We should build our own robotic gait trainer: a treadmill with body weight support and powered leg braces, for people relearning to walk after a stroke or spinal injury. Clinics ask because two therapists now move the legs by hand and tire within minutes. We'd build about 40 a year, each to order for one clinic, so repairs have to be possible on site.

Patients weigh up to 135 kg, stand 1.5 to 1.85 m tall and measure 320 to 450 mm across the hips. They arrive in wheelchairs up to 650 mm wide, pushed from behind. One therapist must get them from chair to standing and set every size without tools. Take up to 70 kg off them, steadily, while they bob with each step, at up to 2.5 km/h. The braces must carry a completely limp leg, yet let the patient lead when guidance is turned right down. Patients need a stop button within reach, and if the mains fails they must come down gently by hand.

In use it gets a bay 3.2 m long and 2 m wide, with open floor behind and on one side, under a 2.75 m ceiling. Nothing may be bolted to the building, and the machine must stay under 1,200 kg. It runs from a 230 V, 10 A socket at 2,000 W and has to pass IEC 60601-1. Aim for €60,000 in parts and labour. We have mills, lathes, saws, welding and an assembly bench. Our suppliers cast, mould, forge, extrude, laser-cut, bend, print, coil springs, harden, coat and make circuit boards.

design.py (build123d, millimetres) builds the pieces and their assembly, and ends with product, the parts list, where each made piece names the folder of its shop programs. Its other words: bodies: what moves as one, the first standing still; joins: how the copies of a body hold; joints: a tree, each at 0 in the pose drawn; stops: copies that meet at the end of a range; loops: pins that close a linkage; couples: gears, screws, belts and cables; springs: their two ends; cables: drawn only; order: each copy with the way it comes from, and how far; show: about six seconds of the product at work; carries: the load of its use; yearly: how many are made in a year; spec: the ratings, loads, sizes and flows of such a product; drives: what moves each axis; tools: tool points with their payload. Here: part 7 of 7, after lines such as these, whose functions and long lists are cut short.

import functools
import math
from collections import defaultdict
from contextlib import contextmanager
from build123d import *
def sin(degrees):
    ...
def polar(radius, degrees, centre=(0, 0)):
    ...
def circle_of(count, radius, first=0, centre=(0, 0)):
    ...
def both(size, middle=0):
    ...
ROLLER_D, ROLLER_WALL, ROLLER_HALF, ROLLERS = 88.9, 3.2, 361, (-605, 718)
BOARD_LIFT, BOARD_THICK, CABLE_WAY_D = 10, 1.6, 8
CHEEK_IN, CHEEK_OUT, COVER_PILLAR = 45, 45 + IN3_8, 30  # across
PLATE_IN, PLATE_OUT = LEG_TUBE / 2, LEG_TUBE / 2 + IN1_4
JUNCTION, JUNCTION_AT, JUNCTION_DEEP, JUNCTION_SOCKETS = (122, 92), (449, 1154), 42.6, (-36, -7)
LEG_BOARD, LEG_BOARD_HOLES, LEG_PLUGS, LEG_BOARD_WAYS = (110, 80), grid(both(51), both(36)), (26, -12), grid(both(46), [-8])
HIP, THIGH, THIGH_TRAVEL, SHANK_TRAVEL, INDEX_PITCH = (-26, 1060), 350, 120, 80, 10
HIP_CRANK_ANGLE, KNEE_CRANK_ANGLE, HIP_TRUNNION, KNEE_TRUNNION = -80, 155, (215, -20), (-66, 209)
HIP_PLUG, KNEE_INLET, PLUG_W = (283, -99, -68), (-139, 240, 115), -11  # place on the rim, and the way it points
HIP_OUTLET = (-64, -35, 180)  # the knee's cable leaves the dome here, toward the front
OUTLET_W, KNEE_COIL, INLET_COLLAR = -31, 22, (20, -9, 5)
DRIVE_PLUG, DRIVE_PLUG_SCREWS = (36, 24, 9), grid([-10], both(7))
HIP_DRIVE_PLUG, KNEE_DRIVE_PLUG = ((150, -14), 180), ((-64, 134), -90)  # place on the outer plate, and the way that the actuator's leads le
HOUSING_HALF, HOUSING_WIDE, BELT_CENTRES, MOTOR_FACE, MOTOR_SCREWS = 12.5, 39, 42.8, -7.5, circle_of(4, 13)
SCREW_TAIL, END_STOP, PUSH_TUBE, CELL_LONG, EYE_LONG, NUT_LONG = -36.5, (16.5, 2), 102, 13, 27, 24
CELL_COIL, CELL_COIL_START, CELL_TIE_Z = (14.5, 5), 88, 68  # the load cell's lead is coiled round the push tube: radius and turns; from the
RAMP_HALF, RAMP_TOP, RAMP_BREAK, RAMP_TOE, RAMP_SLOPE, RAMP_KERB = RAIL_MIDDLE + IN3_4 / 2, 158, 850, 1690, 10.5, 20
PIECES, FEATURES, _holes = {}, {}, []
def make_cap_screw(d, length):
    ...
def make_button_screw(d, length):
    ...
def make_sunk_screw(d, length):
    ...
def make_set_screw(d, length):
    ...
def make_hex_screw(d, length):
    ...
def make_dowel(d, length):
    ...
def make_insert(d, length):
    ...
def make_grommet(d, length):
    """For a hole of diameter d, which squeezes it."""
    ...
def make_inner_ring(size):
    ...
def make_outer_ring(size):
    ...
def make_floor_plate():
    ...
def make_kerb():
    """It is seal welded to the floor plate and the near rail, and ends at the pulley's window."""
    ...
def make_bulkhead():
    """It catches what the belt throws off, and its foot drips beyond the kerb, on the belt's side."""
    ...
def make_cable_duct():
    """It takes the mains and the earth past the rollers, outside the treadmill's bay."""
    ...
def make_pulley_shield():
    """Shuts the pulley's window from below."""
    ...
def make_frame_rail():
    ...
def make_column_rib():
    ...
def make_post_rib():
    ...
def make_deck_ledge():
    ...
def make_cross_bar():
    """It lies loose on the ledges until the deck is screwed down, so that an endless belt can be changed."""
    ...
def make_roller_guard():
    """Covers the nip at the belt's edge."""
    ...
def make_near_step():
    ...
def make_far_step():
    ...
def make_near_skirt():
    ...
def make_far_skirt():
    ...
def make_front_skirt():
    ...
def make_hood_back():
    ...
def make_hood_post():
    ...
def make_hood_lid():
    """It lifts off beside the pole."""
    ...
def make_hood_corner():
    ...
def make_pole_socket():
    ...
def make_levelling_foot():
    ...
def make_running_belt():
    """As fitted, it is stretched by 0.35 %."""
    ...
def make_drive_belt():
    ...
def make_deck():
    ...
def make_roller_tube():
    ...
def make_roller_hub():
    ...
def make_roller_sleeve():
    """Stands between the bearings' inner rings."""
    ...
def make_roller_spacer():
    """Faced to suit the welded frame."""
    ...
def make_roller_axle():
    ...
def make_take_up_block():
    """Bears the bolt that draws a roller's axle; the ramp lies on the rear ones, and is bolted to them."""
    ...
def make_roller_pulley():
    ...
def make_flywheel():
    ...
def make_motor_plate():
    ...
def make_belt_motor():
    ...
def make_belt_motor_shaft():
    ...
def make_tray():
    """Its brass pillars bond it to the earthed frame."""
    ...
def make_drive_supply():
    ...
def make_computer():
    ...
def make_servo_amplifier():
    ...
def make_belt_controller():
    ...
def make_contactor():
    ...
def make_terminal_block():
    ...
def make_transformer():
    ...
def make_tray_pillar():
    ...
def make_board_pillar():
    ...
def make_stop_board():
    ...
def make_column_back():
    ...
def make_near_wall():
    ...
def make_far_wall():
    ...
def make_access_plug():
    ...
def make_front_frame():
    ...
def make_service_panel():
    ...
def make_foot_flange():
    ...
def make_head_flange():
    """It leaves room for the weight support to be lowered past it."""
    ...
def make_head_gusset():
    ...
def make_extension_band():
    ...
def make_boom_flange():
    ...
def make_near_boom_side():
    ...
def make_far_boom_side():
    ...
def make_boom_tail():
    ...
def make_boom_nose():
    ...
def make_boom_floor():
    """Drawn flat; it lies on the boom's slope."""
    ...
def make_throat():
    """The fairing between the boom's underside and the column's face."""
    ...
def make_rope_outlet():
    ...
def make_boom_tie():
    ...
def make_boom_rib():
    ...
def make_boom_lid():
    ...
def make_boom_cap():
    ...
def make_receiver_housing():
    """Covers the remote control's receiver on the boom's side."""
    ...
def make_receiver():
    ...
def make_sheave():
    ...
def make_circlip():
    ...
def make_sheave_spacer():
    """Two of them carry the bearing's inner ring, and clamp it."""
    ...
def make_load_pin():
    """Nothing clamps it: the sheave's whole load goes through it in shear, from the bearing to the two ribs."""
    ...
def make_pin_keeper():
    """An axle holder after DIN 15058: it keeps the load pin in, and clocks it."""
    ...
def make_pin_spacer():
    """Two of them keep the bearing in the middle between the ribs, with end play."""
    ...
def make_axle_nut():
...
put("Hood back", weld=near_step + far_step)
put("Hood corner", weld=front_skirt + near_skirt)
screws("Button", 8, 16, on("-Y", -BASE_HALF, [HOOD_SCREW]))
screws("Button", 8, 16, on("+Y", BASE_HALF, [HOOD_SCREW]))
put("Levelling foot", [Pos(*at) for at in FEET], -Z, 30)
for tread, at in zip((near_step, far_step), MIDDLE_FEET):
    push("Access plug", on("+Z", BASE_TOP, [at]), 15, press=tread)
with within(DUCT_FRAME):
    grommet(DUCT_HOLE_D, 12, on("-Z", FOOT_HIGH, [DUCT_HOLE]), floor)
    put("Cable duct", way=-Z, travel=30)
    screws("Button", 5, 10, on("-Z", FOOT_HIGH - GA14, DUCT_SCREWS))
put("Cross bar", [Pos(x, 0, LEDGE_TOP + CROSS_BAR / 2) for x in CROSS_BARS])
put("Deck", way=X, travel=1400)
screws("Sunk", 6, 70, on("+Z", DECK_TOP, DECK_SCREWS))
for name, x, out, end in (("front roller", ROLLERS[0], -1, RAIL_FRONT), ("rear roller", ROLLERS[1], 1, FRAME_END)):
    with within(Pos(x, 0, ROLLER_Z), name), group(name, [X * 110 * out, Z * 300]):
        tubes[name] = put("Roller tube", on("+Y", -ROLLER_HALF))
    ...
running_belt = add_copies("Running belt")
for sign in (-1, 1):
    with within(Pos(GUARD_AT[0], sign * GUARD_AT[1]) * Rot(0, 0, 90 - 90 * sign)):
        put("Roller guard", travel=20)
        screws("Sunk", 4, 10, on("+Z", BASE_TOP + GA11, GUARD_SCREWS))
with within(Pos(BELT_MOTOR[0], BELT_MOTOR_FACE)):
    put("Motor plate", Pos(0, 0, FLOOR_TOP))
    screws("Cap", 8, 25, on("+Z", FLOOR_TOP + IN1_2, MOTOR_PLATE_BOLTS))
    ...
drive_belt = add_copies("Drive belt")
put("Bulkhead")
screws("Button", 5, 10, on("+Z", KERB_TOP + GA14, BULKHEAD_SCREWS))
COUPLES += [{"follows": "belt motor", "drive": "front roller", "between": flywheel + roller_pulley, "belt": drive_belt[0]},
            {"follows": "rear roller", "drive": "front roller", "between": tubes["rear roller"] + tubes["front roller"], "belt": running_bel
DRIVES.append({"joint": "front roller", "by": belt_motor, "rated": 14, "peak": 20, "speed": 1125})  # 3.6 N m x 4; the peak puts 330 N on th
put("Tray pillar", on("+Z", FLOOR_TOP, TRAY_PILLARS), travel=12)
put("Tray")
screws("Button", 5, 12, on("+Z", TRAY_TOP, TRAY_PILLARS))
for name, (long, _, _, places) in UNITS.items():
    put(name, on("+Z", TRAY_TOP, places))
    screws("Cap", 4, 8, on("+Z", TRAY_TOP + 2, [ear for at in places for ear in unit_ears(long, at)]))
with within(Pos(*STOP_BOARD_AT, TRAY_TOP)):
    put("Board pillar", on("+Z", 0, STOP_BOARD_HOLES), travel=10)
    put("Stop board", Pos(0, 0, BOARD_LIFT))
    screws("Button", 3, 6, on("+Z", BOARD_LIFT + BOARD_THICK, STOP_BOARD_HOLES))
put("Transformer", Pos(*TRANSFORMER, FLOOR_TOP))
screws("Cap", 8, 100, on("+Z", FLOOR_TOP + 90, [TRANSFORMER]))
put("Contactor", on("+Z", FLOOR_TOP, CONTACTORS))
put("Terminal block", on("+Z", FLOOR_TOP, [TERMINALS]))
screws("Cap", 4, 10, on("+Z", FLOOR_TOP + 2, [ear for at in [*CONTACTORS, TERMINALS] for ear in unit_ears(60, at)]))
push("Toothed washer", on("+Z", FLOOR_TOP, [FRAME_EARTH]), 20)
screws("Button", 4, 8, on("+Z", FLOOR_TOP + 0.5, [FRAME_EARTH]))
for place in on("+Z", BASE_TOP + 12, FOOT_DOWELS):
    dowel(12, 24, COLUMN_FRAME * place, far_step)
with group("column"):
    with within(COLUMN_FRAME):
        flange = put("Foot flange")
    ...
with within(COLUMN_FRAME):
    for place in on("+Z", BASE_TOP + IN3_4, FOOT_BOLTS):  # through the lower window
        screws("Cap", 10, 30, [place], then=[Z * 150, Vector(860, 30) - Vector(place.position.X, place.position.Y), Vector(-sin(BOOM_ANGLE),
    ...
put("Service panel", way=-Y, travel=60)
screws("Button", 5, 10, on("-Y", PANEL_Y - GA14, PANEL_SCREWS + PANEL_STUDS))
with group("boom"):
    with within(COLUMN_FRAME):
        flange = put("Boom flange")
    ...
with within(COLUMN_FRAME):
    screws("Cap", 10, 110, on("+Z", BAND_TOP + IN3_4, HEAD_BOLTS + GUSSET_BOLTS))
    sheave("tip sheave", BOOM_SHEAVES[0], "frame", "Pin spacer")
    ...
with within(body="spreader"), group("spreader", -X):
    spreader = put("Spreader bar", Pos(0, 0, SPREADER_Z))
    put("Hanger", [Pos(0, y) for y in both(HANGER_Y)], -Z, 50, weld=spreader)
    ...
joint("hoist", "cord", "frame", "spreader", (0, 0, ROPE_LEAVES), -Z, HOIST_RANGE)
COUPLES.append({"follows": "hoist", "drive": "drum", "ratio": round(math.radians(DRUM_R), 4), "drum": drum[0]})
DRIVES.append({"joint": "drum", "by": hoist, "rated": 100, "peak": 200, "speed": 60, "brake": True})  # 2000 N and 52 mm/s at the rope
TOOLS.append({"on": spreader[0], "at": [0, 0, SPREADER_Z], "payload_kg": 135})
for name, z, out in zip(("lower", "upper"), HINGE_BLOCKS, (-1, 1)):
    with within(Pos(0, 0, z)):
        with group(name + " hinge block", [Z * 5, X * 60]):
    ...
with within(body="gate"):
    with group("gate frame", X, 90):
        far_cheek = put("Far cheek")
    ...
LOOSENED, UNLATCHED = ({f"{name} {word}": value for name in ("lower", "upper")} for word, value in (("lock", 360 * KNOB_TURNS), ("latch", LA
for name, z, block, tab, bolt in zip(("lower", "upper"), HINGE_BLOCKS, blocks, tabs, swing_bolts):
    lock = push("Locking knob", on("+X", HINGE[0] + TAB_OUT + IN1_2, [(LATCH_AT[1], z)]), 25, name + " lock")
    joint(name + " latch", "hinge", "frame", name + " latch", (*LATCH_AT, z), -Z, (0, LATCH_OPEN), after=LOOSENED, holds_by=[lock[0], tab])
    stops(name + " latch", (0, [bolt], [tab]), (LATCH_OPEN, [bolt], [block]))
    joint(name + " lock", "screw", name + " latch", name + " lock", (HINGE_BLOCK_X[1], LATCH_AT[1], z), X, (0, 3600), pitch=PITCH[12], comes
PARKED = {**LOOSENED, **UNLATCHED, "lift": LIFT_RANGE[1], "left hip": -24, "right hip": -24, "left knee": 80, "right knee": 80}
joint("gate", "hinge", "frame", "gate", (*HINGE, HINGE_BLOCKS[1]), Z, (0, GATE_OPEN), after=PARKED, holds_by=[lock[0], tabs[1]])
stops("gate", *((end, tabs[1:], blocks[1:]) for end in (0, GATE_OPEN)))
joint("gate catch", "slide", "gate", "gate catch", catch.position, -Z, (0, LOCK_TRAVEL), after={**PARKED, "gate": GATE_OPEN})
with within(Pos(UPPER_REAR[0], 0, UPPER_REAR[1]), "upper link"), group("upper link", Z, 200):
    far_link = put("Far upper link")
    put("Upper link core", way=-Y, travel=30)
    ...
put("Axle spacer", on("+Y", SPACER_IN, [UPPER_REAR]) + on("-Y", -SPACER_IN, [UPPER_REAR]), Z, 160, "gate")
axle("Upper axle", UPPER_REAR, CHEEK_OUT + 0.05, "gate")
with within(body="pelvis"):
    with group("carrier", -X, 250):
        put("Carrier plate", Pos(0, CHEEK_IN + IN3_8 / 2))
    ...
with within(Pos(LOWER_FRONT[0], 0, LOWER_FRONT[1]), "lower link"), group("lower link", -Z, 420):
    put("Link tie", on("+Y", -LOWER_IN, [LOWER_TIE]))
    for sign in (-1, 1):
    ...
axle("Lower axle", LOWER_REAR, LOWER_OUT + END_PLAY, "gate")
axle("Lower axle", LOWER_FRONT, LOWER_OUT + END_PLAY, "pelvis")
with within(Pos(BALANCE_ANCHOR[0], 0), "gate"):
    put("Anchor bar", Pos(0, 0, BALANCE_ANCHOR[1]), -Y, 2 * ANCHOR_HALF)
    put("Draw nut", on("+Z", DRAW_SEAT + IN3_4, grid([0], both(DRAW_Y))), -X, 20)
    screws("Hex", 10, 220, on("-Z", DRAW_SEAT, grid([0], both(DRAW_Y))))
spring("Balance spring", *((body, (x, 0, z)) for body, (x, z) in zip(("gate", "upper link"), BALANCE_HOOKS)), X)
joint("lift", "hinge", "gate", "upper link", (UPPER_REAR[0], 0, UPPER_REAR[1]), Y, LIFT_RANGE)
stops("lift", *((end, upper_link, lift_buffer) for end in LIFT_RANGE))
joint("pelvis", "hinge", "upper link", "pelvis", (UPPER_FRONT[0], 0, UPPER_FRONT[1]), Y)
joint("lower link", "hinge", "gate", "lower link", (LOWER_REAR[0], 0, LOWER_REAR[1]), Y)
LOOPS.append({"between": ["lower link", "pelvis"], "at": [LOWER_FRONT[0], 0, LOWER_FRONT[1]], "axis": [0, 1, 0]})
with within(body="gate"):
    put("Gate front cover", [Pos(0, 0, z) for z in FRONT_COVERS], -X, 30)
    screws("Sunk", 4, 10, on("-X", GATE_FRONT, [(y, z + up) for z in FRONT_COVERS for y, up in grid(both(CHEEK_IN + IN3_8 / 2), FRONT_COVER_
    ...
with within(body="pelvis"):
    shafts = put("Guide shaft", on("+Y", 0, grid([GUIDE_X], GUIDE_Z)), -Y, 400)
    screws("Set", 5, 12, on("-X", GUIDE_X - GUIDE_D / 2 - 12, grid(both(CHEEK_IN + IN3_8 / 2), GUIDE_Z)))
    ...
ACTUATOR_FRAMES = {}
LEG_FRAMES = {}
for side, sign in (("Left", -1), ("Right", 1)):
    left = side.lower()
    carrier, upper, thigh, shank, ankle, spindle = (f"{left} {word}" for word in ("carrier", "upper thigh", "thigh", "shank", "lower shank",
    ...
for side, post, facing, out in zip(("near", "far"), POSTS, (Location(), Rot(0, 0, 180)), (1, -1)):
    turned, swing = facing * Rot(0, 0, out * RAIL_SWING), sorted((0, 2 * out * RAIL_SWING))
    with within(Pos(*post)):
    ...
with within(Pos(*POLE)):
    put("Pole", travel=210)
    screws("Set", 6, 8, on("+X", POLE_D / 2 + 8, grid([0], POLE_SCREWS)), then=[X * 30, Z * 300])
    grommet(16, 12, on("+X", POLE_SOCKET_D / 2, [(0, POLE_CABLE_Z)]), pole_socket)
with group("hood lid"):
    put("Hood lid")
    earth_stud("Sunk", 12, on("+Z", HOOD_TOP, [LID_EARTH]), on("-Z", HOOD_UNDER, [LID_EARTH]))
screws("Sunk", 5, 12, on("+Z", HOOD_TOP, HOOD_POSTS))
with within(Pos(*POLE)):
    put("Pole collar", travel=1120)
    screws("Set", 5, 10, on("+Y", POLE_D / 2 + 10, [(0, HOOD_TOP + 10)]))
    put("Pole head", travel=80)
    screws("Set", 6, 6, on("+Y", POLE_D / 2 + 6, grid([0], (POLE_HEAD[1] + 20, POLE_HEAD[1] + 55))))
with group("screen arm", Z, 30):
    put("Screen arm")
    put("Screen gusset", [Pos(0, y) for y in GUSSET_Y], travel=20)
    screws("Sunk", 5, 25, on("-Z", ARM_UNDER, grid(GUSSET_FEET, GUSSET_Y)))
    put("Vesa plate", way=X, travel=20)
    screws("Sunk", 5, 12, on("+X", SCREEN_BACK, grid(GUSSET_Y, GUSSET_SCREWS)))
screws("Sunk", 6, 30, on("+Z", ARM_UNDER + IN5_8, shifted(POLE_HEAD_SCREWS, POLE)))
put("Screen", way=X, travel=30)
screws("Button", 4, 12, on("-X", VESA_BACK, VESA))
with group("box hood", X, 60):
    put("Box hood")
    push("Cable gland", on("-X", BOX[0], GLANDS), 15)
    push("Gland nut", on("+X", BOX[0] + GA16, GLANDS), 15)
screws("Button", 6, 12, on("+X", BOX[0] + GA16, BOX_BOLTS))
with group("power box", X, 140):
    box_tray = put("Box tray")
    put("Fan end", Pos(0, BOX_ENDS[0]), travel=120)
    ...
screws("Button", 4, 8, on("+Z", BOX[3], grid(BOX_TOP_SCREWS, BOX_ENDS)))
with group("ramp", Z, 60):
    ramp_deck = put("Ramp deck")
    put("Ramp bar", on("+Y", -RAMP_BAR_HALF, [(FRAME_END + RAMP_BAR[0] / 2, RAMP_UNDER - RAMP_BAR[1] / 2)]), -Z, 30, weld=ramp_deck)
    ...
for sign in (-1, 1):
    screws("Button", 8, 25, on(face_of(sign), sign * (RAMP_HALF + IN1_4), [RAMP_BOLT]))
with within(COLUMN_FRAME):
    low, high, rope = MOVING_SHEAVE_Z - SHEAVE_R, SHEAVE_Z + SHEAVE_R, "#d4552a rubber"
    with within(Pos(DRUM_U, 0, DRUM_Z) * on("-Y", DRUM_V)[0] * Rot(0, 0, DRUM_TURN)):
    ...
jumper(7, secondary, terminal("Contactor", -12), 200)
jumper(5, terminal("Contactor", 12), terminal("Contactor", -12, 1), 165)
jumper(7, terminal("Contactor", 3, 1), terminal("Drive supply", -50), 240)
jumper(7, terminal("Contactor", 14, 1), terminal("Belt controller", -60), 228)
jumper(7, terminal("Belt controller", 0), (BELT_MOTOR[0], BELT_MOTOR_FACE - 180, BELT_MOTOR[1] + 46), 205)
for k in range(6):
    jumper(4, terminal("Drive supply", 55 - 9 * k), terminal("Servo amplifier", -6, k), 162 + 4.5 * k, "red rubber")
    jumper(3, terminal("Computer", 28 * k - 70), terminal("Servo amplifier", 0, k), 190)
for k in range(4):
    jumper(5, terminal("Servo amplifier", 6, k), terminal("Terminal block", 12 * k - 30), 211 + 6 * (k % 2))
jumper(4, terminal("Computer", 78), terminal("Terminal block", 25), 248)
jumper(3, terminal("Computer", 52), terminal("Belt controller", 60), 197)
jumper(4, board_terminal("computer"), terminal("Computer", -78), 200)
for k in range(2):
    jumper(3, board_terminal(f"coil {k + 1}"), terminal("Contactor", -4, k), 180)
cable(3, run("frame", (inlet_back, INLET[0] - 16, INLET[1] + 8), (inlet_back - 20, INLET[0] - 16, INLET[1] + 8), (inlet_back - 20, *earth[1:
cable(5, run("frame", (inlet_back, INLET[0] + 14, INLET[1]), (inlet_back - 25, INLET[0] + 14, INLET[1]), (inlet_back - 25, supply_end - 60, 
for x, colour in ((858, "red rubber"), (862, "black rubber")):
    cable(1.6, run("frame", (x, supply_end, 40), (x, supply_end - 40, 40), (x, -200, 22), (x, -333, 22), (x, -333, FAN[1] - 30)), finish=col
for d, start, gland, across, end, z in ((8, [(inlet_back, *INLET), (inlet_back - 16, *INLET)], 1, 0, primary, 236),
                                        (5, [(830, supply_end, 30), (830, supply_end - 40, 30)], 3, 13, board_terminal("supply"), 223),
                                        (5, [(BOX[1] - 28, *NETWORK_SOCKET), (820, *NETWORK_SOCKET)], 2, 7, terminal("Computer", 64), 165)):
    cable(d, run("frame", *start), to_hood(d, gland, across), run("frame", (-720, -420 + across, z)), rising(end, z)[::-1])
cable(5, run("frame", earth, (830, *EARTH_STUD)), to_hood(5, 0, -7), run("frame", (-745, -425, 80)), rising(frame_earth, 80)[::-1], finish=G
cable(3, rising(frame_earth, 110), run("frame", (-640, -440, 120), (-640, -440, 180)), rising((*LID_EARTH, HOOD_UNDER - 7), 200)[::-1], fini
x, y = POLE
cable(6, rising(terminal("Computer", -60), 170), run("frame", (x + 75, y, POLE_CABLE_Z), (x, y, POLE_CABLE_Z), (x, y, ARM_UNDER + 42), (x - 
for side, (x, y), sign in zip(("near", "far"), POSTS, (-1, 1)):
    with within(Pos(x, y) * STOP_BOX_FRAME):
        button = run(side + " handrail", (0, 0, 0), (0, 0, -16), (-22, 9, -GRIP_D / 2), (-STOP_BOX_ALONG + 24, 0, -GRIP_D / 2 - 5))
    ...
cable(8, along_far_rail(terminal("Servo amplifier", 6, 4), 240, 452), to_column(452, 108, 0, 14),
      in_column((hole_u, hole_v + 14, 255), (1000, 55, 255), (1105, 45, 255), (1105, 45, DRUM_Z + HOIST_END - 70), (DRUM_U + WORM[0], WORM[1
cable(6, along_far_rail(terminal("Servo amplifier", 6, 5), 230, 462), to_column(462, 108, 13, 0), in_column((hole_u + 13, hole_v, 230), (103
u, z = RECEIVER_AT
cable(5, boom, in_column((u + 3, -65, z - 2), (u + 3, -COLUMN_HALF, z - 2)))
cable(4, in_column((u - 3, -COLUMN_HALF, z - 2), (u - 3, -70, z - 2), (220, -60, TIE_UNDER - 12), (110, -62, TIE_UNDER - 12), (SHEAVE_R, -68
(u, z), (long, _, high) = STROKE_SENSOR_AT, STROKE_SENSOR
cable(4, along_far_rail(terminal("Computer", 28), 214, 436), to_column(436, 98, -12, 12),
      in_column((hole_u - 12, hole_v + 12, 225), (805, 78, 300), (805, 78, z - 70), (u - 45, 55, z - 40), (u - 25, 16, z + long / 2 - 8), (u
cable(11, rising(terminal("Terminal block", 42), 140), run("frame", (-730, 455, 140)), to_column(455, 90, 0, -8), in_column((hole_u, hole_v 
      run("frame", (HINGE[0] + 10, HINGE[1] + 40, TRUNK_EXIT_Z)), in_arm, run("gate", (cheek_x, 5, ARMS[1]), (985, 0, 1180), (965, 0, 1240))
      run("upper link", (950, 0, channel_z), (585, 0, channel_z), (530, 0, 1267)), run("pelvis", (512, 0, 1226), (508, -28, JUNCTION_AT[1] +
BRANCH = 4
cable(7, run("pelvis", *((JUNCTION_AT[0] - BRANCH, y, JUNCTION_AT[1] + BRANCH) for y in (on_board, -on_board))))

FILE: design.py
# ---- Legs: motors' cores in one cable, sensors' in the other
for left, sign in (("left", -1), ("right", 1)):
    carrier, thigh = left + " carrier", left + " thigh"

    def in_leg(body, *points, down=0):
        """(x, w, z) about the hip, or about the knee."""
        with within(LEG_FRAMES[sign] * Pos(0, 0, -down)):
            return run(body, *((x, sign * w, z) for x, w, z in points))

    def at_plug(body, plug, *heights, w, down=0):
        return in_leg(body, *((x, w, z) for x, z in (polar(high, plug[2], plug) for high in heights)), down=down)

    def on_actuator(kind, word, *points):
        with within(ACTUATOR_FRAMES[f"{left} {kind}"]):
            return run(f"{left} {kind} {word}", *points)

    with within(JUNCTION_FRAMES[sign]):  # each motor's two cores, 1 mm2, pass the board through a hole
        (motor_x, sensor_x), (way_x, way_y), back = (-sign * x for x in JUNCTION_SOCKETS), LEG_BOARD_WAYS[sign > 0], 10 - JUNCTION[1] / 2
        fork = (0, 0) if sign > 0 else (-BRANCH, BRANCH)  # where they part from the trunk, or from its branch
        for y in both(1.9):
            cable(3.6, run("pelvis", (fork[0], fork[1] + y, -10), (fork[0], fork[1] + y, 3), (way_x, way_y + y, 3), (way_x, way_y + y, 33), (motor_x + y, back + 9, 29), (motor_x + y, back, 29)), radius=11)
        for x in both(LEG_PLUGS[0]):
            cable(3, run("pelvis", (sensor_x, back, 29), (sensor_x, back + 14, 29), (x, LEG_PLUGS[1], 34), (x, LEG_PLUGS[1], BOARD_LIFT + BOARD_THICK)))
    for d, x, sag, w in zip((7, 5), JUNCTION_SOCKETS, (0, 10), (PLUG_W, -PLUG_W)):
        x, y, z = JUNCTION_AT[0] + x, sign * (CHEEK_OUT + 29), JUNCTION_AT[1] - JUNCTION[1] / 2
        cable(d, run("pelvis", (x, y, z - 33), (x, y, z - 60), (385 + sag, y + sign * 15, 975)), in_leg(carrier, (385, -110, -185 - sag)), at_plug(carrier, HIP_PLUG, 70 + sag, 18, w=w))
    # The harness stays on the plates. From the sockets it passes the plates' notches, to the drive plugs and the potentiometers' plugs
    power, sensors = (at_plug(carrier, HIP_PLUG, -22, -34, w=w) for w in (PLUG_W, -PLUG_W))
    flat, pot = PLATE_OUT + DRIVE_PLUG[2] / 2, CUP_OUT + 4.5
    (x, z), _ = HIP_DRIVE_PLUG
    for start, up in ((power, -5), (sensors, 5)):
        cable(4, start, in_leg(carrier, (266 + up / 2, flat + 1, -67), (238 + up, flat + 1, z + up), (x + DRIVE_PLUG[0] / 2, flat, z + up)))
    for w in both(pot):
        cable(3, sensors, in_leg(carrier, (270, w, -64), (250, w, 13), (POT_PLUG[1], w, 13)))
    fork = in_leg(carrier, (222, OUTLET_W - 1, -45))
    for start, up in ((power, -2), (sensors, 2)):
        cable(4, start, in_leg(carrier, (265, OUTLET_W - 1, -69 + up)), fork)
    # The knee's cable is coiled in front of the hip, for the thigh's length and swing. A clip holds it at each end
    apex = (HIP_OUTLET[1] + THIGH - KNEE_INLET[1]) / sin(KNEE_INLET[2])
    centre = (polar(apex, KNEE_INLET[2], KNEE_INLET)[0] + KNEE_COIL * math.tan(math.radians(KNEE_INLET[2] / 2)), HIP_OUTLET[1] - KNEE_COIL)
    turns = [(x, OUTLET_W * (1 - (k + 0.5) / 9), z) for k, (x, z) in enumerate(circle_of(4, KNEE_COIL * math.sqrt(2), 135, centre) * 2)]
    (x, z), _ = KNEE_DRIVE_PLUG
    clipped = PLATE_OUT + 4.2
    cable(6, fork, in_leg(carrier, (170, -clipped, HIP_OUTLET[1])), at_plug(carrier, HIP_OUTLET, 18, w=-clipped), in_leg(thigh, *turns), at_plug(thigh, KNEE_INLET, apex, -20, w=0, down=THIGH),
          in_leg(thigh, (-142, 12, 200), (-122, clipped, 189), (x, clipped, 189), (x, clipped, z + DRIVE_PLUG[0] / 2), down=THIGH), radius=KNEE_COIL)
    low = z - DRIVE_PLUG[0] / 2
    cable(3, in_leg(thigh, (x + 8, flat, low), (x + 8, pot, 45), (-13, pot, 15), (-13, pot, POT_PLUG[1]), down=THIGH))
    cable(3, in_leg(thigh, (x + 4, flat, low), (x + 4, pot, 92), (-114, pot, 88), (-114, -pot, 88), (-70, -pot, 96), (-48, -pot, 40), (-13, -pot, 15), (-13, -pot, POT_PLUG[1]), down=THIGH))
    # Each actuator's own leads. The load cell's is coiled round the push tube, and its last turn is tied to it: 450 of lead for 76 of stroke
    for kind, body, down, (at, way), span, side in (("hip", carrier, 0, HIP_DRIVE_PLUG, math.dist(HIP_TRUNNION, HIP_PIN), -sign), ("knee", thigh, THIGH, KNEE_DRIVE_PLUG, math.dist(KNEE_TRUNNION, KNEE_PIN), sign)):
        def from_plug(across, out):
            spots = (polar(across, way + 90, polar(DRIVE_PLUG[0] / 2 + along, way, at)) for along in (0, out))
            return in_leg(body, *((x, flat, z) for x, z in spots), down=down)

        toward_motor, motor_end, wire_x = 1 if kind == "hip" else -1, MOTOR_FACE + 88, BELT_CENTRES + 9
        for d, across, y, z in ((4, 0, -6, 101), (3, 4, 6, 96)):
            cable(d, from_plug(toward_motor * across, 17 - across), on_actuator(kind, "swing", (wire_x, side * flat, z), (wire_x, side * y, z), (wire_x, side * y, motor_end)))
        (radius, count), cell = CELL_COIL, span - EYE_LONG - CELL_LONG / 2
        tie = cell - CELL_LONG / 2 - PUSH_TUBE + CELL_TIE_Z
        turns = [(x, side * y, CELL_COIL_START + z) for x, y, z in coiled(radius, tie - 8 - CELL_COIL_START, count)[1:-1]]
        cable(3, from_plug(toward_motor * 8, 9), on_actuator(kind, "swing", (39, side * flat, CELL_COIL_START), (39, side * radius, CELL_COIL_START), *turns[:2 * count + 1]),
              on_actuator(kind, "stroke", *turns[2 * count + 1:], (radius - 1, 0, tie - 8), (13, 0, tie + 8), (13, 0, cell - 22), (26, 0, cell - 12), (24, 0, cell), (10, 0, cell)), radius=radius - 0.5)

def copies_of(piece, name):
    return [place * piece for place in PLACES[name]]


if __name__ == "__main__":
    assembly = Compound(children=[
        *copies_of(make_floor_plate(), "Floor plate"),  # Floor plate
        *copies_of(make_frame_rail(), "Frame rail"),  # Frame rail
        *copies_of(make_deck_ledge(), "Deck ledge"),  # Deck ledge
        *copies_of(make_pulley_shield(), "Pulley shield"),  # Pulley shield
        *copies_of(make_kerb(), "Kerb"),  # Kerb
        *copies_of(make_column_rib(), "Column rib"),  # Column rib
        *copies_of(make_post_rib(), "Post rib"),  # Post rib
        *copies_of(make_hood_post(), "Hood post"),  # Hood post
        *copies_of(make_pole_socket(), "Pole socket"),  # Pole socket
        *copies_of(make_near_step(), "Near step"),  # Near step
        *copies_of(make_far_step(), "Far step"),  # Far step
        *copies_of(make_front_skirt(), "Front skirt"),  # Front skirt
        *copies_of(make_near_skirt(), "Near skirt"),  # Near skirt
        *copies_of(make_far_skirt(), "Far skirt"),  # Far skirt
        *copies_of(make_hood_back(), "Hood back"),  # Hood back
        *copies_of(make_hood_corner(), "Hood corner"),  # Hood corner
        *copies_of(make_button_screw(8, 16), "Button screw M8x16"),  # Button screw M8x16
        *copies_of(make_levelling_foot(), "Levelling foot"),  # Levelling foot
        *copies_of(make_access_plug(), "Access plug"),  # Access plug
        *copies_of(make_grommet(50, 12), "Grommet 50x12"),  # Grommet 50x12
        *copies_of(make_cable_duct(), "Cable duct"),  # Cable duct
        *copies_of(make_button_screw(5, 10), "Button screw M5x10"),  # Button screw M5x10
        *copies_of(make_cross_bar(), "Cross bar"),  # Cross bar
        *copies_of(make_deck(), "Deck"),  # Deck
        *copies_of(make_sunk_screw(6, 70), "Sunk screw M6x70"),  # Sunk screw M6x70
        *copies_of(make_roller_tube(), "Roller tube"),  # Roller tube
        *copies_of(make_roller_hub(), "Roller hub"),  # Roller hub
        *copies_of(make_roller_pulley(), "Roller pulley"),  # Roller pulley
        *copies_of(make_set_screw(6, 16), "Set screw M6x16"),  # Set screw M6x16
        *copies_of(make_roller_sleeve(), "Roller sleeve"),  # Roller sleeve
        *copies_of(make_outer_ring("1630"), "Outer ring 1630"),  # Outer ring 1630
        *copies_of(make_inner_ring("1630"), "Inner ring 1630"),  # Inner ring 1630
        *copies_of(make_roller_axle(), "Roller axle"),  # Roller axle
        *copies_of(make_roller_spacer(), "Roller spacer"),  # Roller spacer
        *copies_of(make_take_up_block(), "Take up block"),  # Take up block
        *copies_of(make_cap_screw(6, 40), "Cap screw M6x40"),  # Cap screw M6x40
        *copies_of(make_hex_screw(8, 100), "Hex screw M8x100"),  # Hex screw M8x100
        *copies_of(make_running_belt(), "Running belt"),  # Running belt
        *copies_of(make_roller_guard(), "Roller guard"),  # Roller guard
        *copies_of(make_sunk_screw(4, 10), "Sunk screw M4x10"),  # Sunk screw M4x10
        *copies_of(make_motor_plate(), "Motor plate"),  # Motor plate
        *copies_of(make_cap_screw(8, 25), "Cap screw M8x25"),  # Cap screw M8x25
        *copies_of(make_belt_motor(), "Belt motor"),  # Belt motor
        *copies_of(make_belt_motor_shaft(), "Belt motor shaft"),  # Belt motor shaft
        *copies_of(make_flywheel(), "Flywheel"),  # Flywheel
        *copies_of(make_set_screw(8, 12), "Set screw M8x12"),  # Set screw M8x12
        *copies_of(make_cap_screw(8, 16), "Cap screw M8x16"),  # Cap screw M8x16
        *copies_of(make_drive_belt(), "Drive belt"),  # Drive belt
        *copies_of(make_bulkhead(), "Bulkhead"),  # Bulkhead
        *copies_of(make_tray_pillar(), "Tray pillar"),  # Tray pillar
        *copies_of(make_tray(), "Tray"),  # Tray
        *copies_of(make_button_screw(5, 12), "Button screw M5x12"),  # Button screw M5x12
        *copies_of(make_drive_supply(), "Drive supply"),  # Drive supply
        *copies_of(make_cap_screw(4, 8), "Cap screw M4x8"),  # Cap screw M4x8
        *copies_of(make_computer(), "Computer"),  # Computer
        *copies_of(make_servo_amplifier(), "Servo amplifier"),  # Servo amplifier
        *copies_of(make_belt_controller(), "Belt controller"),  # Belt controller
        *copies_of(make_board_pillar(), "Board pillar"),  # Board pillar
        *copies_of(make_stop_board(), "Stop board"),  # Stop board
        *copies_of(make_button_screw(3, 6), "Button screw M3x6"),  # Button screw M3x6
        *copies_of(make_transformer(), "Transformer"),  # Transformer
        *copies_of(make_cap_screw(8, 100), "Cap screw M8x100"),  # Cap screw M8x100
        *copies_of(make_contactor(), "Contactor"),  # Contactor
        *copies_of(make_terminal_block(), "Terminal block"),  # Terminal block
        *copies_of(make_cap_screw(4, 10), "Cap screw M4x10"),  # Cap screw M4x10
        *copies_of(make_toothed_washer(), "Toothed washer"),  # Toothed washer
        *copies_of(make_button_screw(4, 8), "Button screw M4x8"),  # Button screw M4x8
        *copies_of(make_dowel(12, 24), "Dowel 12x24"),  # Dowel 12x24
        *copies_of(make_foot_flange(), "Foot flange"),  # Foot flange
        *copies_of(make_column_back(), "Column back"),  # Column back
        *copies_of(make_head_flange(), "Head flange"),  # Head flange
        *copies_of(make_far_wall(), "Far wall"),  # Far wall
        *copies_of(make_head_gusset(), "Head gusset"),  # Head gusset
        *copies_of(make_near_wall(), "Near wall"),  # Near wall
        *copies_of(make_front_frame(), "Front frame"),  # Front frame
        *copies_of(make_cap_screw(10, 30), "Cap screw M10x30"),  # Cap screw M10x30
        *copies_of(make_backbone(), "Backbone"),  # Backbone
        *copies_of(make_guide_block(), "Guide block"),  # Guide block
        *copies_of(make_bush_16(), "Bush 16"),  # Bush 16
        *copies_of(make_top_plate(), "Top plate"),  # Top plate
        *copies_of(make_spring_guide_rod(), "Spring guide rod"),  # Spring guide rod
        *copies_of(make_sunk_screw(8, 30), "Sunk screw M8x30"),  # Sunk screw M8x30
        *copies_of(make_sheave_cheek(), "Sheave cheek"),  # Sheave cheek
        *copies_of(make_sunk_screw(5, 25), "Sunk screw M5x25"),  # Sunk screw M5x25
        *copies_of(make_eye_bolt(), "Eye bolt"),  # Eye bolt
        *copies_of(make_sheave(), "Sheave"),  # Sheave
        *copies_of(make_outer_ring("3204"), "Outer ring 3204"),  # Outer ring 3204
        *copies_of(make_inner_ring("3204"), "Inner ring 3204"),  # Inner ring 3204
        *copies_of(make_circlip(), "Circlip"),  # Circlip
        *copies_of(make_sheave_spacer(), "Sheave spacer"),  # Sheave spacer
        *copies_of(make_hex_screw(12, 70), "Hex screw M12x70"),  # Hex screw M12x70
        *copies_of(make_axle_nut(), "Axle nut"),  # Axle nut
        *copies_of(make_sheave_keeper(), "Sheave keeper"),  # Sheave keeper
        *copies_of(make_sunk_screw(5, 50), "Sunk screw M5x50"),  # Sunk screw M5x50
        *copies_of(make_fall_buffer(), "Fall buffer"),  # Fall buffer
        *copies_of(make_stop_bar(), "Stop bar"),  # Stop bar
        *copies_of(make_cap_screw(8, 20), "Cap screw M8x20"),  # Cap screw M8x20
        *copies_of(make_sunk_screw(8, 25), "Sunk screw M8x25"),  # Sunk screw M8x25
        *copies_of(make_knee_lever(), "Knee lever"),  # Knee lever
        *copies_of(make_bush_8(), "Bush 8"),  # Bush 8
        *copies_of(make_hook_pin(), "Hook pin"),  # Hook pin
        *copies_of(make_dowel(10, 32), "Dowel 10x32"),  # Dowel 10x32
        *copies_of(make_lever_rod(), "Lever rod"),  # Lever rod
        *copies_of(make_bush_10(), "Bush 10"),  # Bush 10
        *copies_of(make_rod_spacer(), "Rod spacer"),  # Rod spacer
        *copies_of(make_sunk_screw(6, 30), "Sunk screw M6x30"),  # Sunk screw M6x30
        *copies_of(make_lever_post(), "Lever post"),  # Lever post
        *copies_of(make_hook_sleeve(), "Hook sleeve"),  # Hook sleeve
        *copies_of(make_post_washer(), "Post washer"),  # Post washer
        *copies_of(make_cap_screw(6, 12), "Cap screw M6x12"),  # Cap screw M6x12
        *copies_of(make_dowel(8, 40), "Dowel 8x40"),  # Dowel 8x40
        *copies_of(make_stroke_sensor(), "Stroke sensor"),  # Stroke sensor
        *copies_of(make_main_spring(), "Main spring"),  # Main spring
        *copies_of(make_jack_gearbox(), "Jack gearbox"),  # Jack gearbox
        *copies_of(make_jack_screw(), "Jack screw"),  # Jack screw
        *copies_of(make_bottom_plate(), "Bottom plate"),  # Bottom plate
        *copies_of(make_jack_nut(), "Jack nut"),  # Jack nut
        *copies_of(make_cap_screw(5, 20), "Cap screw M5x20"),  # Cap screw M5x20
        *copies_of(make_sunk_screw(8, 20), "Sunk screw M8x20"),  # Sunk screw M8x20
        *copies_of(make_hoist_motor(), "Hoist motor"),  # Hoist motor
        *copies_of(make_hoist_shaft(), "Hoist shaft"),  # Hoist shaft
        *copies_of(make_brake_lever(), "Brake lever"),  # Brake lever
        *copies_of(make_rope_drum(), "Rope drum"),  # Rope drum
        *copies_of(make_end_cap(), "End cap"),  # End cap
        *copies_of(make_dowel(12, 28), "Dowel 12x28"),  # Dowel 12x28
        *copies_of(make_drum_flange(), "Drum flange"),  # Drum flange
        *copies_of(make_sunk_screw(4, 12), "Sunk screw M4x12"),  # Sunk screw M4x12
        *copies_of(make_drum_keeper(), "Drum keeper"),  # Drum keeper
        *copies_of(make_lever_spring(), "Lever spring"),  # Lever spring
        *copies_of(make_sunk_screw(8, 18), "Sunk screw M8x18"),  # Sunk screw M8x18
        *copies_of(make_release_bush(), "Release bush"),  # Release bush
        *copies_of(make_release_knob(), "Release knob"),  # Release knob
        *copies_of(make_extension_band(), "Extension band"),  # Extension band
        *copies_of(make_grommet(24, 12), "Grommet 24x12"),  # Grommet 24x12
        *copies_of(make_service_panel(), "Service panel"),  # Service panel
        *copies_of(make_boom_flange(), "Boom flange"),  # Boom flange
        *copies_of(make_boom_tail(), "Boom tail"),  # Boom tail
        *copies_of(make_near_boom_side(), "Near boom side"),  # Near boom side
        *copies_of(make_far_boom_side(), "Far boom side"),  # Far boom side
        *copies_of(make_boom_nose(), "Boom nose"),  # Boom nose
        *copies_of(make_boom_floor(), "Boom floor"),  # Boom floor
        *copies_of(make_boom_rib(), "Boom rib"),  # Boom rib
        *copies_of(make_boom_tie(), "Boom tie"),  # Boom tie
        *copies_of(make_receiver(), "Receiver"),  # Receiver
        *copies_of(make_receiver_housing(), "Receiver housing"),  # Receiver housing
        *copies_of(make_insert(4, 8), "Insert M4x8"),  # Insert M4x8
        *copies_of(make_cap_screw(4, 12), "Cap screw M4x12"),  # Cap screw M4x12
        *copies_of(make_throat(), "Throat"),  # Throat
        *copies_of(make_rope_outlet(), "Rope outlet"),  # Rope outlet
        *copies_of(make_cap_screw(4, 16), "Cap screw M4x16"),  # Cap screw M4x16
        *copies_of(make_cap_screw(10, 110), "Cap screw M10x110"),  # Cap screw M10x110
        *copies_of(make_pin_spacer(), "Pin spacer"),  # Pin spacer
        *copies_of(make_load_pin(), "Load pin"),  # Load pin
        *copies_of(make_pin_keeper(), "Pin keeper"),  # Pin keeper
        *copies_of(make_hex_screw(6, 10), "Hex screw M6x10"),  # Hex screw M6x10
        *copies_of(make_hex_screw(12, 60), "Hex screw M12x60"),  # Hex screw M12x60
        *copies_of(make_boom_lid(), "Boom lid"),  # Boom lid
        *copies_of(make_sunk_screw(5, 12), "Sunk screw M5x12"),  # Sunk screw M5x12
        *copies_of(make_boom_cap(), "Boom cap"),  # Boom cap
        *copies_of(make_spreader_bar(), "Spreader bar"),  # Spreader bar
        *copies_of(make_hanger(), "Hanger"),  # Hanger
        *copies_of(make_grommet(24, 6), "Grommet 24x6"),  # Grommet 24x6
        *copies_of(make_rope_thimble(), "Rope thimble"),  # Rope thimble
        *copies_of(make_sunk_screw(6, 16), "Sunk screw M6x16"),  # Sunk screw M6x16
        *copies_of(make_spreader_plug(), "Spreader plug"),  # Spreader plug
        *copies_of(make_shackle(), "Shackle"),  # Shackle
        *copies_of(make_snap_hook(), "Snap hook"),  # Snap hook
        *copies_of(make_button_screw(6, 30), "Button screw M6x30"),  # Button screw M6x30
        *copies_of(make_hinge_block(), "Hinge block"),  # Hinge block
        *copies_of(make_hinge_race(), "Hinge race"),  # Hinge race
        *copies_of(make_hinge_ball(), "Hinge ball"),  # Hinge ball
        *copies_of(make_swing_bolt(), "Swing bolt"),  # Swing bolt
        *copies_of(make_dowel(12, 60), "Dowel 12x60"),  # Dowel 12x60
        *copies_of(make_cap_screw(10, 60), "Cap screw M10x60"),  # Cap screw M10x60
        *copies_of(make_hinge_sleeve(), "Hinge sleeve"),  # Hinge sleeve
        *copies_of(make_far_cheek(), "Far cheek"),  # Far cheek
        *copies_of(make_gate_arm(), "Gate arm"),  # Gate arm
        *copies_of(make_arm_hub(), "Arm hub"),  # Arm hub
        *copies_of(make_arm_doubler(), "Arm doubler"),  # Arm doubler
        *copies_of(make_draw_seat(), "Draw seat"),  # Draw seat
        *copies_of(make_lock_tab(), "Lock tab"),  # Lock tab
        *copies_of(make_catch_plate(), "Catch plate"),  # Catch plate
        *copies_of(make_hinge_shaft(), "Hinge shaft"),  # Hinge shaft
        *copies_of(make_tie_bar(), "Tie bar"),  # Tie bar
        *copies_of(make_stop_tie(), "Stop tie"),  # Stop tie
        *copies_of(make_lift_buffer(), "Lift buffer"),  # Lift buffer
        *copies_of(make_near_cheek(), "Near cheek"),  # Near cheek
        *copies_of(make_locking_knob(), "Locking knob"),  # Locking knob
        *copies_of(make_far_upper_link(), "Far upper link"),  # Far upper link
        *copies_of(make_upper_link_core(), "Upper link core"),  # Upper link core
        *copies_of(make_near_upper_link(), "Near upper link"),  # Near upper link
        *copies_of(make_sunk_screw(6, 40), "Sunk screw M6x40"),  # Sunk screw M6x40
        *copies_of(make_link_bush(), "Link bush"),  # Link bush
        *copies_of(make_tail_tube(), "Tail tube"),  # Tail tube
        *copies_of(make_cap_screw(12, 60), "Cap screw M12x60"),  # Cap screw M12x60
        *copies_of(make_axle_spacer(), "Axle spacer"),  # Axle spacer
        *copies_of(make_upper_axle(), "Upper axle"),  # Upper axle
        *copies_of(make_carrier_plate(), "Carrier plate"),  # Carrier plate
        *copies_of(make_pad_clamp(), "Pad clamp"),  # Pad clamp
        *copies_of(make_back_post_foot(), "Back post foot"),  # Back post foot
        *copies_of(make_button_screw(6, 20), "Button screw M6x20"),  # Button screw M6x20
        *copies_of(make_back_post(), "Back post"),  # Back post
        *copies_of(make_sunk_screw(8, 35), "Sunk screw M8x35"),  # Sunk screw M8x35
        *copies_of(make_link_tie(), "Link tie"),  # Link tie
        *copies_of(make_lower_link(), "Lower link"),  # Lower link
        *copies_of(make_bumper_strip(), "Bumper strip"),  # Bumper strip
        *copies_of(make_sunk_screw(5, 16), "Sunk screw M5x16"),  # Sunk screw M5x16
        *copies_of(make_lower_axle(), "Lower axle"),  # Lower axle
        *copies_of(make_anchor_bar(), "Anchor bar"),  # Anchor bar
        *copies_of(make_draw_nut(), "Draw nut"),  # Draw nut
        *copies_of(make_hex_screw(10, 220), "Hex screw M10x220"),  # Hex screw M10x220
        *copies_of(make_balance_spring(), "Balance spring"),  # Balance spring
        *copies_of(make_gate_front_cover(), "Gate front cover"),  # Gate front cover
        *copies_of(make_cover_pillar(), "Cover pillar"),  # Cover pillar
        *copies_of(make_far_gate_cover(), "Far gate cover"),  # Far gate cover
        *copies_of(make_near_gate_cover(), "Near gate cover"),  # Near gate cover
        *copies_of(make_gate_handle(), "Gate handle"),  # Gate handle
        *copies_of(make_button_screw(6, 12), "Button screw M6x12"),  # Button screw M6x12
        *copies_of(make_cover_washer(), "Cover washer"),  # Cover washer
        *copies_of(make_lift_lock_body(), "Lift lock body"),  # Lift lock body
        *copies_of(make_lift_lock_knob(), "Lift lock knob"),  # Lift lock knob
        *copies_of(make_gate_head(), "Gate head"),  # Gate head
        *copies_of(make_guide_shaft(), "Guide shaft"),  # Guide shaft
        *copies_of(make_set_screw(5, 12), "Set screw M5x12"),  # Set screw M5x12
        *copies_of(make_pad_plate(), "Pad plate"),  # Pad plate
        *copies_of(make_pad_rod(), "Pad rod"),  # Pad rod
        *copies_of(make_pad_cushion(), "Pad cushion"),  # Pad cushion
        *copies_of(make_clamp_handwheel(), "Clamp handwheel"),  # Clamp handwheel
        *copies_of(make_back_spigot(), "Back spigot"),  # Back spigot
        *copies_of(make_wing_knob(), "Wing knob"),  # Wing knob
        *copies_of(make_back_arm(), "Back arm"),  # Back arm
        *copies_of(make_back_boss(), "Back boss"),  # Back boss
        *copies_of(make_back_pad(), "Back pad"),  # Back pad
        *copies_of(make_sunk_screw(6, 25), "Sunk screw M6x25"),  # Sunk screw M6x25
        *copies_of(make_thumb_screw(), "Thumb screw"),  # Thumb screw
        *copies_of(make_leg_board(), "Leg board"),  # Leg board
        *copies_of(make_box_pillar(), "Box pillar"),  # Box pillar
        *copies_of(make_near_junction_box(), "Near junction box"),  # Near junction box
        *copies_of(make_motor_connector(), "Motor connector"),  # Motor connector
        *copies_of(make_sensor_connector(), "Sensor connector"),  # Sensor connector
        *copies_of(make_connector_nut(), "Connector nut"),  # Connector nut
        *copies_of(make_sunk_screw(3, 10), "Sunk screw M3x10"),  # Sunk screw M3x10
        *copies_of(make_far_junction_box(), "Far junction box"),  # Far junction box
        *copies_of(make_stop_collar(), "Stop collar"),  # Stop collar
        *copies_of(make_slider(), "Slider"),  # Slider
        *copies_of(make_bush_20(), "Bush 20"),  # Bush 20
        *copies_of(make_width_nut(), "Width nut"),  # Width nut
        *copies_of(make_far_hip_plate(), "Far hip plate"),  # Far hip plate
        *copies_of(make_sunk_screw(6, 20), "Sunk screw M6x20"),  # Sunk screw M6x20
        *copies_of(make_hip_web(), "Hip web"),  # Hip web
        *copies_of(make_sunk_screw(5, 14), "Sunk screw M5x14"),  # Sunk screw M5x14
        *copies_of(make_socket_bar(), "Socket bar"),  # Socket bar
        *copies_of(make_sunk_screw(4, 14), "Sunk screw M4x14"),  # Sunk screw M4x14
        *copies_of(make_actuator_housing(), "Actuator housing"),  # Actuator housing
        *copies_of(make_outer_ring("708"), "Outer ring 708"),  # Outer ring 708
        *copies_of(make_inner_ring("708"), "Inner ring 708"),  # Inner ring 708
        *copies_of(make_bearing_spacer(), "Bearing spacer"),  # Bearing spacer
        *copies_of(make_servo_motor(), "Servo motor"),  # Servo motor
        *copies_of(make_servo_rotor(), "Servo rotor"),  # Servo rotor
        *copies_of(make_button_screw(3, 10), "Button screw M3x10"),  # Button screw M3x10
        *copies_of(make_hip_ball_screw(), "Hip ball screw"),  # Hip ball screw
        *copies_of(make_hip_ball_nut(), "Hip ball nut"),  # Hip ball nut
        *copies_of(make_motor_pulley(), "Motor pulley"),  # Motor pulley
        *copies_of(make_screw_pulley(), "Screw pulley"),  # Screw pulley
        *copies_of(make_screw_nut(), "Screw nut"),  # Screw nut
        *copies_of(make_set_screw(3, 4), "Set screw M3x4"),  # Set screw M3x4
        *copies_of(make_set_screw(3, 8), "Set screw M3x8"),  # Set screw M3x8
        *copies_of(make_timing_belt(), "Timing belt"),  # Timing belt
        *copies_of(make_push_tube(), "Push tube"),  # Push tube
        *copies_of(make_cable_tie(), "Cable tie"),  # Cable tie
        *copies_of(make_load_cell(), "Load cell"),  # Load cell
        *copies_of(make_rod_eye(), "Rod eye"),  # Rod eye
        *copies_of(make_eye_bush(), "Eye bush"),  # Eye bush
        *copies_of(make_thigh_bar(), "Thigh bar"),  # Thigh bar
        *copies_of(make_pad_spacer(), "Pad spacer"),  # Pad spacer
        *copies_of(make_dowel(8, 28), "Dowel 8x28"),  # Dowel 8x28
        *copies_of(make_set_screw(3, 6), "Set screw M3x6"),  # Set screw M3x6
        *copies_of(make_plate_spacer(), "Plate spacer"),  # Plate spacer
        *copies_of(make_stop_sleeve(), "Stop sleeve"),  # Stop sleeve
        *copies_of(make_near_hip_plate(), "Near hip plate"),  # Near hip plate
        *copies_of(make_joint_shaft(), "Joint shaft"),  # Joint shaft
        *copies_of(make_joint_spacer(), "Joint spacer"),  # Joint spacer
        *copies_of(make_trunnion_pin(), "Trunnion pin"),  # Trunnion pin
        *copies_of(make_sunk_screw(3, 8), "Sunk screw M3x8"),  # Sunk screw M3x8
        *copies_of(make_bearing_cup(), "Bearing cup"),  # Bearing cup
        *copies_of(make_needle_bearing_cup(), "Needle bearing cup"),  # Needle bearing cup
        *copies_of(make_needle_bearing_needles(), "Needle bearing needles"),  # Needle bearing needles
        *copies_of(make_potentiometer(), "Potentiometer"),  # Potentiometer
        *copies_of(make_potentiometer_shaft(), "Potentiometer shaft"),  # Potentiometer shaft
        *copies_of(make_motor_plug(), "Motor plug"),  # Motor plug
        *copies_of(make_sensor_plug(), "Sensor plug"),  # Sensor plug
        *copies_of(make_drive_plug(), "Drive plug"),  # Drive plug
        *copies_of(make_sunk_screw(3, 14), "Sunk screw M3x14"),  # Sunk screw M3x14
        *copies_of(make_cable_clip(), "Cable clip"),  # Cable clip
        *copies_of(make_left_outer_hip_cover(), "Left outer hip cover"),  # Left outer hip cover
        *copies_of(make_left_inner_hip_cover(), "Left inner hip cover"),  # Left inner hip cover
        *copies_of(make_cap_screw(4, 65), "Cap screw M4x65"),  # Cap screw M4x65
        *copies_of(make_pad_hub(), "Pad hub"),  # Pad hub
        *copies_of(make_dowel(6, 16), "Dowel 6x16"),  # Dowel 6x16
        *copies_of(make_pad_arm(), "Pad arm"),  # Pad arm
        *copies_of(make_button_screw(5, 16), "Button screw M5x16"),  # Button screw M5x16
        *copies_of(make_hip_pad(), "Hip pad"),  # Hip pad
        *copies_of(make_pad_lever(), "Pad lever"),  # Pad lever
        *copies_of(make_parking_strap(), "Parking strap"),  # Parking strap
        *copies_of(make_button_screw(5, 30), "Button screw M5x30"),  # Button screw M5x30
        *copies_of(make_thigh_tube(), "Thigh tube"),  # Thigh tube
        *copies_of(make_far_knee_plate(), "Far knee plate"),  # Far knee plate
        *copies_of(make_knee_ball_screw(), "Knee ball screw"),  # Knee ball screw
        *copies_of(make_knee_ball_nut(), "Knee ball nut"),  # Knee ball nut
        *copies_of(make_knuckle(), "Knuckle"),  # Knuckle
        *copies_of(make_near_knee_plate(), "Near knee plate"),  # Near knee plate
        *copies_of(make_shank_tube(), "Shank tube"),  # Shank tube
        *copies_of(make_lifter_bracket(), "Lifter bracket"),  # Lifter bracket
        *copies_of(make_strap_knob(), "Strap knob"),  # Strap knob
        *copies_of(make_strap_peg(), "Strap peg"),  # Strap peg
        *copies_of(make_cuff_clamp(), "Cuff clamp"),  # Cuff clamp
        *copies_of(make_sunk_screw(4, 28), "Sunk screw M4x28"),  # Sunk screw M4x28

        *copies_of(make_shank_cuff_rod(), "Shank cuff rod"),  # Shank cuff rod
        *copies_of(make_cuff_lever(), "Cuff lever"),  # Cuff lever
        *copies_of(make_shank_bar(), "Shank bar"),  # Shank bar
        *copies_of(make_sunk_screw(4, 35), "Sunk screw M4x35"),  # Sunk screw M4x35
        *copies_of(make_set_screw(6, 10), "Set screw M6x10"),  # Set screw M6x10
        *copies_of(make_plunger_body(), "Plunger body"),  # Plunger body
        *copies_of(make_plunger_knob(), "Plunger knob"),  # Plunger knob
        *copies_of(make_knob_lug(), "Knob lug"),  # Knob lug
        *copies_of(make_sunk_screw(4, 25), "Sunk screw M4x25"),  # Sunk screw M4x25
        *copies_of(make_leg_knob(), "Leg knob"),  # Leg knob
        *copies_of(make_left_outer_knee_cover(), "Left outer knee cover"),  # Left outer knee cover
        *copies_of(make_knee_grommet(), "Knee grommet"),  # Knee grommet
        *copies_of(make_left_inner_knee_cover(), "Left inner knee cover"),  # Left inner knee cover
        *copies_of(make_thigh_cuff_clamp(), "Thigh cuff clamp"),  # Thigh cuff clamp
        *copies_of(make_sunk_screw(4, 50), "Sunk screw M4x50"),  # Sunk screw M4x50
        *copies_of(make_thigh_cuff_rod(), "Thigh cuff rod"),  # Thigh cuff rod
        *copies_of(make_width_spindle(), "Width spindle"),  # Width spindle
        *copies_of(make_end_plate(), "End plate"),  # End plate
        *copies_of(make_width_handwheel(), "Width handwheel"),  # Width handwheel
        *copies_of(make_set_screw(5, 8), "Set screw M5x8"),  # Set screw M5x8
        *copies_of(make_ball_knob(), "Ball knob"),  # Ball knob
        *copies_of(make_right_outer_hip_cover(), "Right outer hip cover"),  # Right outer hip cover
        *copies_of(make_right_inner_hip_cover(), "Right inner hip cover"),  # Right inner hip cover
        *copies_of(make_right_outer_knee_cover(), "Right outer knee cover"),  # Right outer knee cover
        *copies_of(make_right_inner_knee_cover(), "Right inner knee cover"),  # Right inner knee cover
        *copies_of(make_post_foot(), "Post foot"),  # Post foot
        *copies_of(make_cap_screw(8, 30), "Cap screw M8x30"),  # Cap screw M8x30
        *copies_of(make_post_tube(), "Post tube"),  # Post tube
        *copies_of(make_far_arm_half(), "Far arm half"),  # Far arm half
        *copies_of(make_near_arm_half(), "Near arm half"),  # Near arm half
        *copies_of(make_grip_guide(), "Grip guide"),  # Grip guide
        *copies_of(make_rail_arm_floor(), "Rail arm floor"),  # Rail arm floor
        *copies_of(make_rail_hub(), "Rail hub"),  # Rail hub
        *copies_of(make_rail_stem(), "Rail stem"),  # Rail stem
        *copies_of(make_stem_conduit(), "Stem conduit"),  # Stem conduit
        *copies_of(make_set_screw(6, 20), "Set screw M6x20"),  # Set screw M6x20
        *copies_of(make_grommet(12, 22), "Grommet 12x22"),  # Grommet 12x22
        *copies_of(make_post_cap(), "Post cap"),  # Post cap
        *copies_of(make_cap_screw(6, 6), "Cap screw M6x6"),  # Cap screw M6x6
        *copies_of(make_button_screw(8, 12), "Button screw M8x12"),  # Button screw M8x12
        *copies_of(make_set_screw(8, 20), "Set screw M8x20"),  # Set screw M8x20
        *copies_of(make_post_pin(), "Post pin"),  # Post pin
        *copies_of(make_post_knob(), "Post knob"),  # Post knob
        *copies_of(make_grip(), "Grip"),  # Grip
        *copies_of(make_grip_plug(), "Grip plug"),  # Grip plug
        *copies_of(make_stop_box(), "Stop box"),  # Stop box
        *copies_of(make_stop_button(), "Stop button"),  # Stop button
        *copies_of(make_cap_screw(4, 50), "Cap screw M4x50"),  # Cap screw M4x50
        *copies_of(make_grip_knob(), "Grip knob"),  # Grip knob
        *copies_of(make_pole(), "Pole"),  # Pole
        *copies_of(make_set_screw(6, 8), "Set screw M6x8"),  # Set screw M6x8
        *copies_of(make_grommet(16, 12), "Grommet 16x12"),  # Grommet 16x12
        *copies_of(make_hood_lid(), "Hood lid"),  # Hood lid
        *copies_of(make_earth_nut(), "Earth nut"),  # Earth nut
        *copies_of(make_pole_collar(), "Pole collar"),  # Pole collar
        *copies_of(make_set_screw(5, 10), "Set screw M5x10"),  # Set screw M5x10
        *copies_of(make_pole_head(), "Pole head"),  # Pole head
        *copies_of(make_set_screw(6, 6), "Set screw M6x6"),  # Set screw M6x6
        *copies_of(make_screen_arm(), "Screen arm"),  # Screen arm
        *copies_of(make_screen_gusset(), "Screen gusset"),  # Screen gusset
        *copies_of(make_vesa_plate(), "Vesa plate"),  # Vesa plate
        *copies_of(make_screen(), "Screen"),  # Screen
        *copies_of(make_button_screw(4, 12), "Button screw M4x12"),  # Button screw M4x12
        *copies_of(make_box_hood(), "Box hood"),  # Box hood
        *copies_of(make_cable_gland(), "Cable gland"),  # Cable gland
        *copies_of(make_gland_nut(), "Gland nut"),  # Gland nut
        *copies_of(make_box_tray(), "Box tray"),  # Box tray
        *copies_of(make_fan_end(), "Fan end"),  # Fan end
        *copies_of(make_blank_end(), "Blank end"),  # Blank end
        *copies_of(make_logic_supply(), "Logic supply"),  # Logic supply
        *copies_of(make_supply_pillar(), "Supply pillar"),  # Supply pillar
        *copies_of(make_fan(), "Fan"),  # Fan
        *copies_of(make_fan_guard(), "Fan guard"),  # Fan guard
        *copies_of(make_button_screw(4, 20), "Button screw M4x20"),  # Button screw M4x20
        *copies_of(make_mains_inlet(), "Mains inlet"),  # Mains inlet
        *copies_of(make_network_socket(), "Network socket"),  # Network socket
        *copies_of(make_ramp_deck(), "Ramp deck"),  # Ramp deck
        *copies_of(make_ramp_bar(), "Ramp bar"),  # Ramp bar
        *copies_of(make_ramp_stringer(), "Ramp stringer"),  # Ramp stringer
        *copies_of(make_ramp_rib(), "Ramp rib"),  # Ramp rib
        *copies_of(make_ramp_side(), "Ramp side"),  # Ramp side
        *copies_of(make_ramp_mat(), "Ramp mat"),  # Ramp mat
        *copies_of(make_button_screw(8, 25), "Button screw M8x25"),  # Button screw M8x25
    ])

GAIT = [(28, 5, -15, 12), (10, 12, 5, 62), (-15, 12, 28, 5), (5, 62, 10, 12)]  # left hip, left knee, right hip, right knee


def stride(count):
    return [{"move": {"left hip": a, "left knee": b, "right hip": c, "right knee": d, "lift": -12 + 2 * (k % 2), "unloading": 35 - 8 * (k % 2), "front roller": 160 * (k + 1)}, "seconds": 0.4}
            for k, (a, b, c, d) in enumerate(GAIT * count)]

product = {
    "name": "Robotic gait trainer",
    "yearly": 40,
    "pieces": {name: words for name, words in PIECES.items() if name in PLACES},
    "bodies": dict(BODIES),
    "joins": JOINS,
    "joints": JOINTS,
    "stops": STOPS,
    "loops": LOOPS,
    "couples": COUPLES,
    "springs": SPRINGS,
    "drives": DRIVES,
    "tools": TOOLS,
    # Rails: 230 V 10 A from the inlet, through the isolation transformer, to the belt controller and the drive supply;
    # 60 V 20 A (30 A peak) from the drive supply to six servo amplifiers; 24 V 6.5 A from the logic supply to the computer, the boards, the sensors, the screen and the fan.
    # Earth: from the inlet to the power box's stud, and through the duct to studs on the frame and on the hood's lid.
    # Hip and knee motors, 3.2 A and 15 A peak, on cores of 1 mm2: amplifiers 1 to 4, by the trunk, the motor connectors, the thick leg cables and the motor plugs.
    # Their encoders, potentiometers and load cells: the leg boards, by the sensor plugs and the thin leg cables; RS-485 in the trunk to the computer.
    # Under the covers, each actuator has one drive plug for its motor, encoder and load cell, and each potentiometer has its own plug.
    # Hoist motor with its brake, encoder and limit switches, and set-point jack: amplifiers 5 and 6, by the column cables.
    # Load pin and receiver, by the boom cable, and stroke sensor, by its own: the computer's CAN bus, with 24 V.
    # Belt motor and tachometer: the belt controller, by the motor cable.
    # Stop buttons, two channels each: the stop board, by the rail cables; it drops both contactors, which cut the mains to the drive supply and the belt controller, and the hoist's brake closes.
    # One channel switches 24 V and the other 0 V, so that a crushed rail cable blows the board's fuse, which stops the machine too.
    # Without power, the knob on the column opens that brake by a cable, and the patient sinks against the centrifugal brake.
    "cables": CABLES,
    "order": ORDER,
    "show": [{"move": {"drum": 320, "set-point": -60, "lift": -12, "unloading": 35}, "seconds": 1}, *stride(2),
             {"move": {**PARKED, **dict.fromkeys([*UNLATCHED, "drum", "unloading", "set-point"], 0)}, "seconds": 1}, {"move": UNLATCHED, "seconds": 0.3},
             {"move": {"gate": 100}, "seconds": 0.9}, {"move": {"gate": 0}, "seconds": 0.7}],
    "carries": [{"on": spreader, "newtons": 1325}, {"on": ["Deck-1"], "newtons": 1325}, {"on": ["Ramp mat-1"], "newtons": 1800}],
    "spec": {"size": [2800, 1530, 2460], "grams": 1000000, "volts": 230, "watts": 2000,
             "loads": [{"on": ramp_deck[0], "newtons": 1325, "way": [0, 0, -1], "at": [ROLLERS[1] + 45, 0, RAMP_TOP]}]},
}
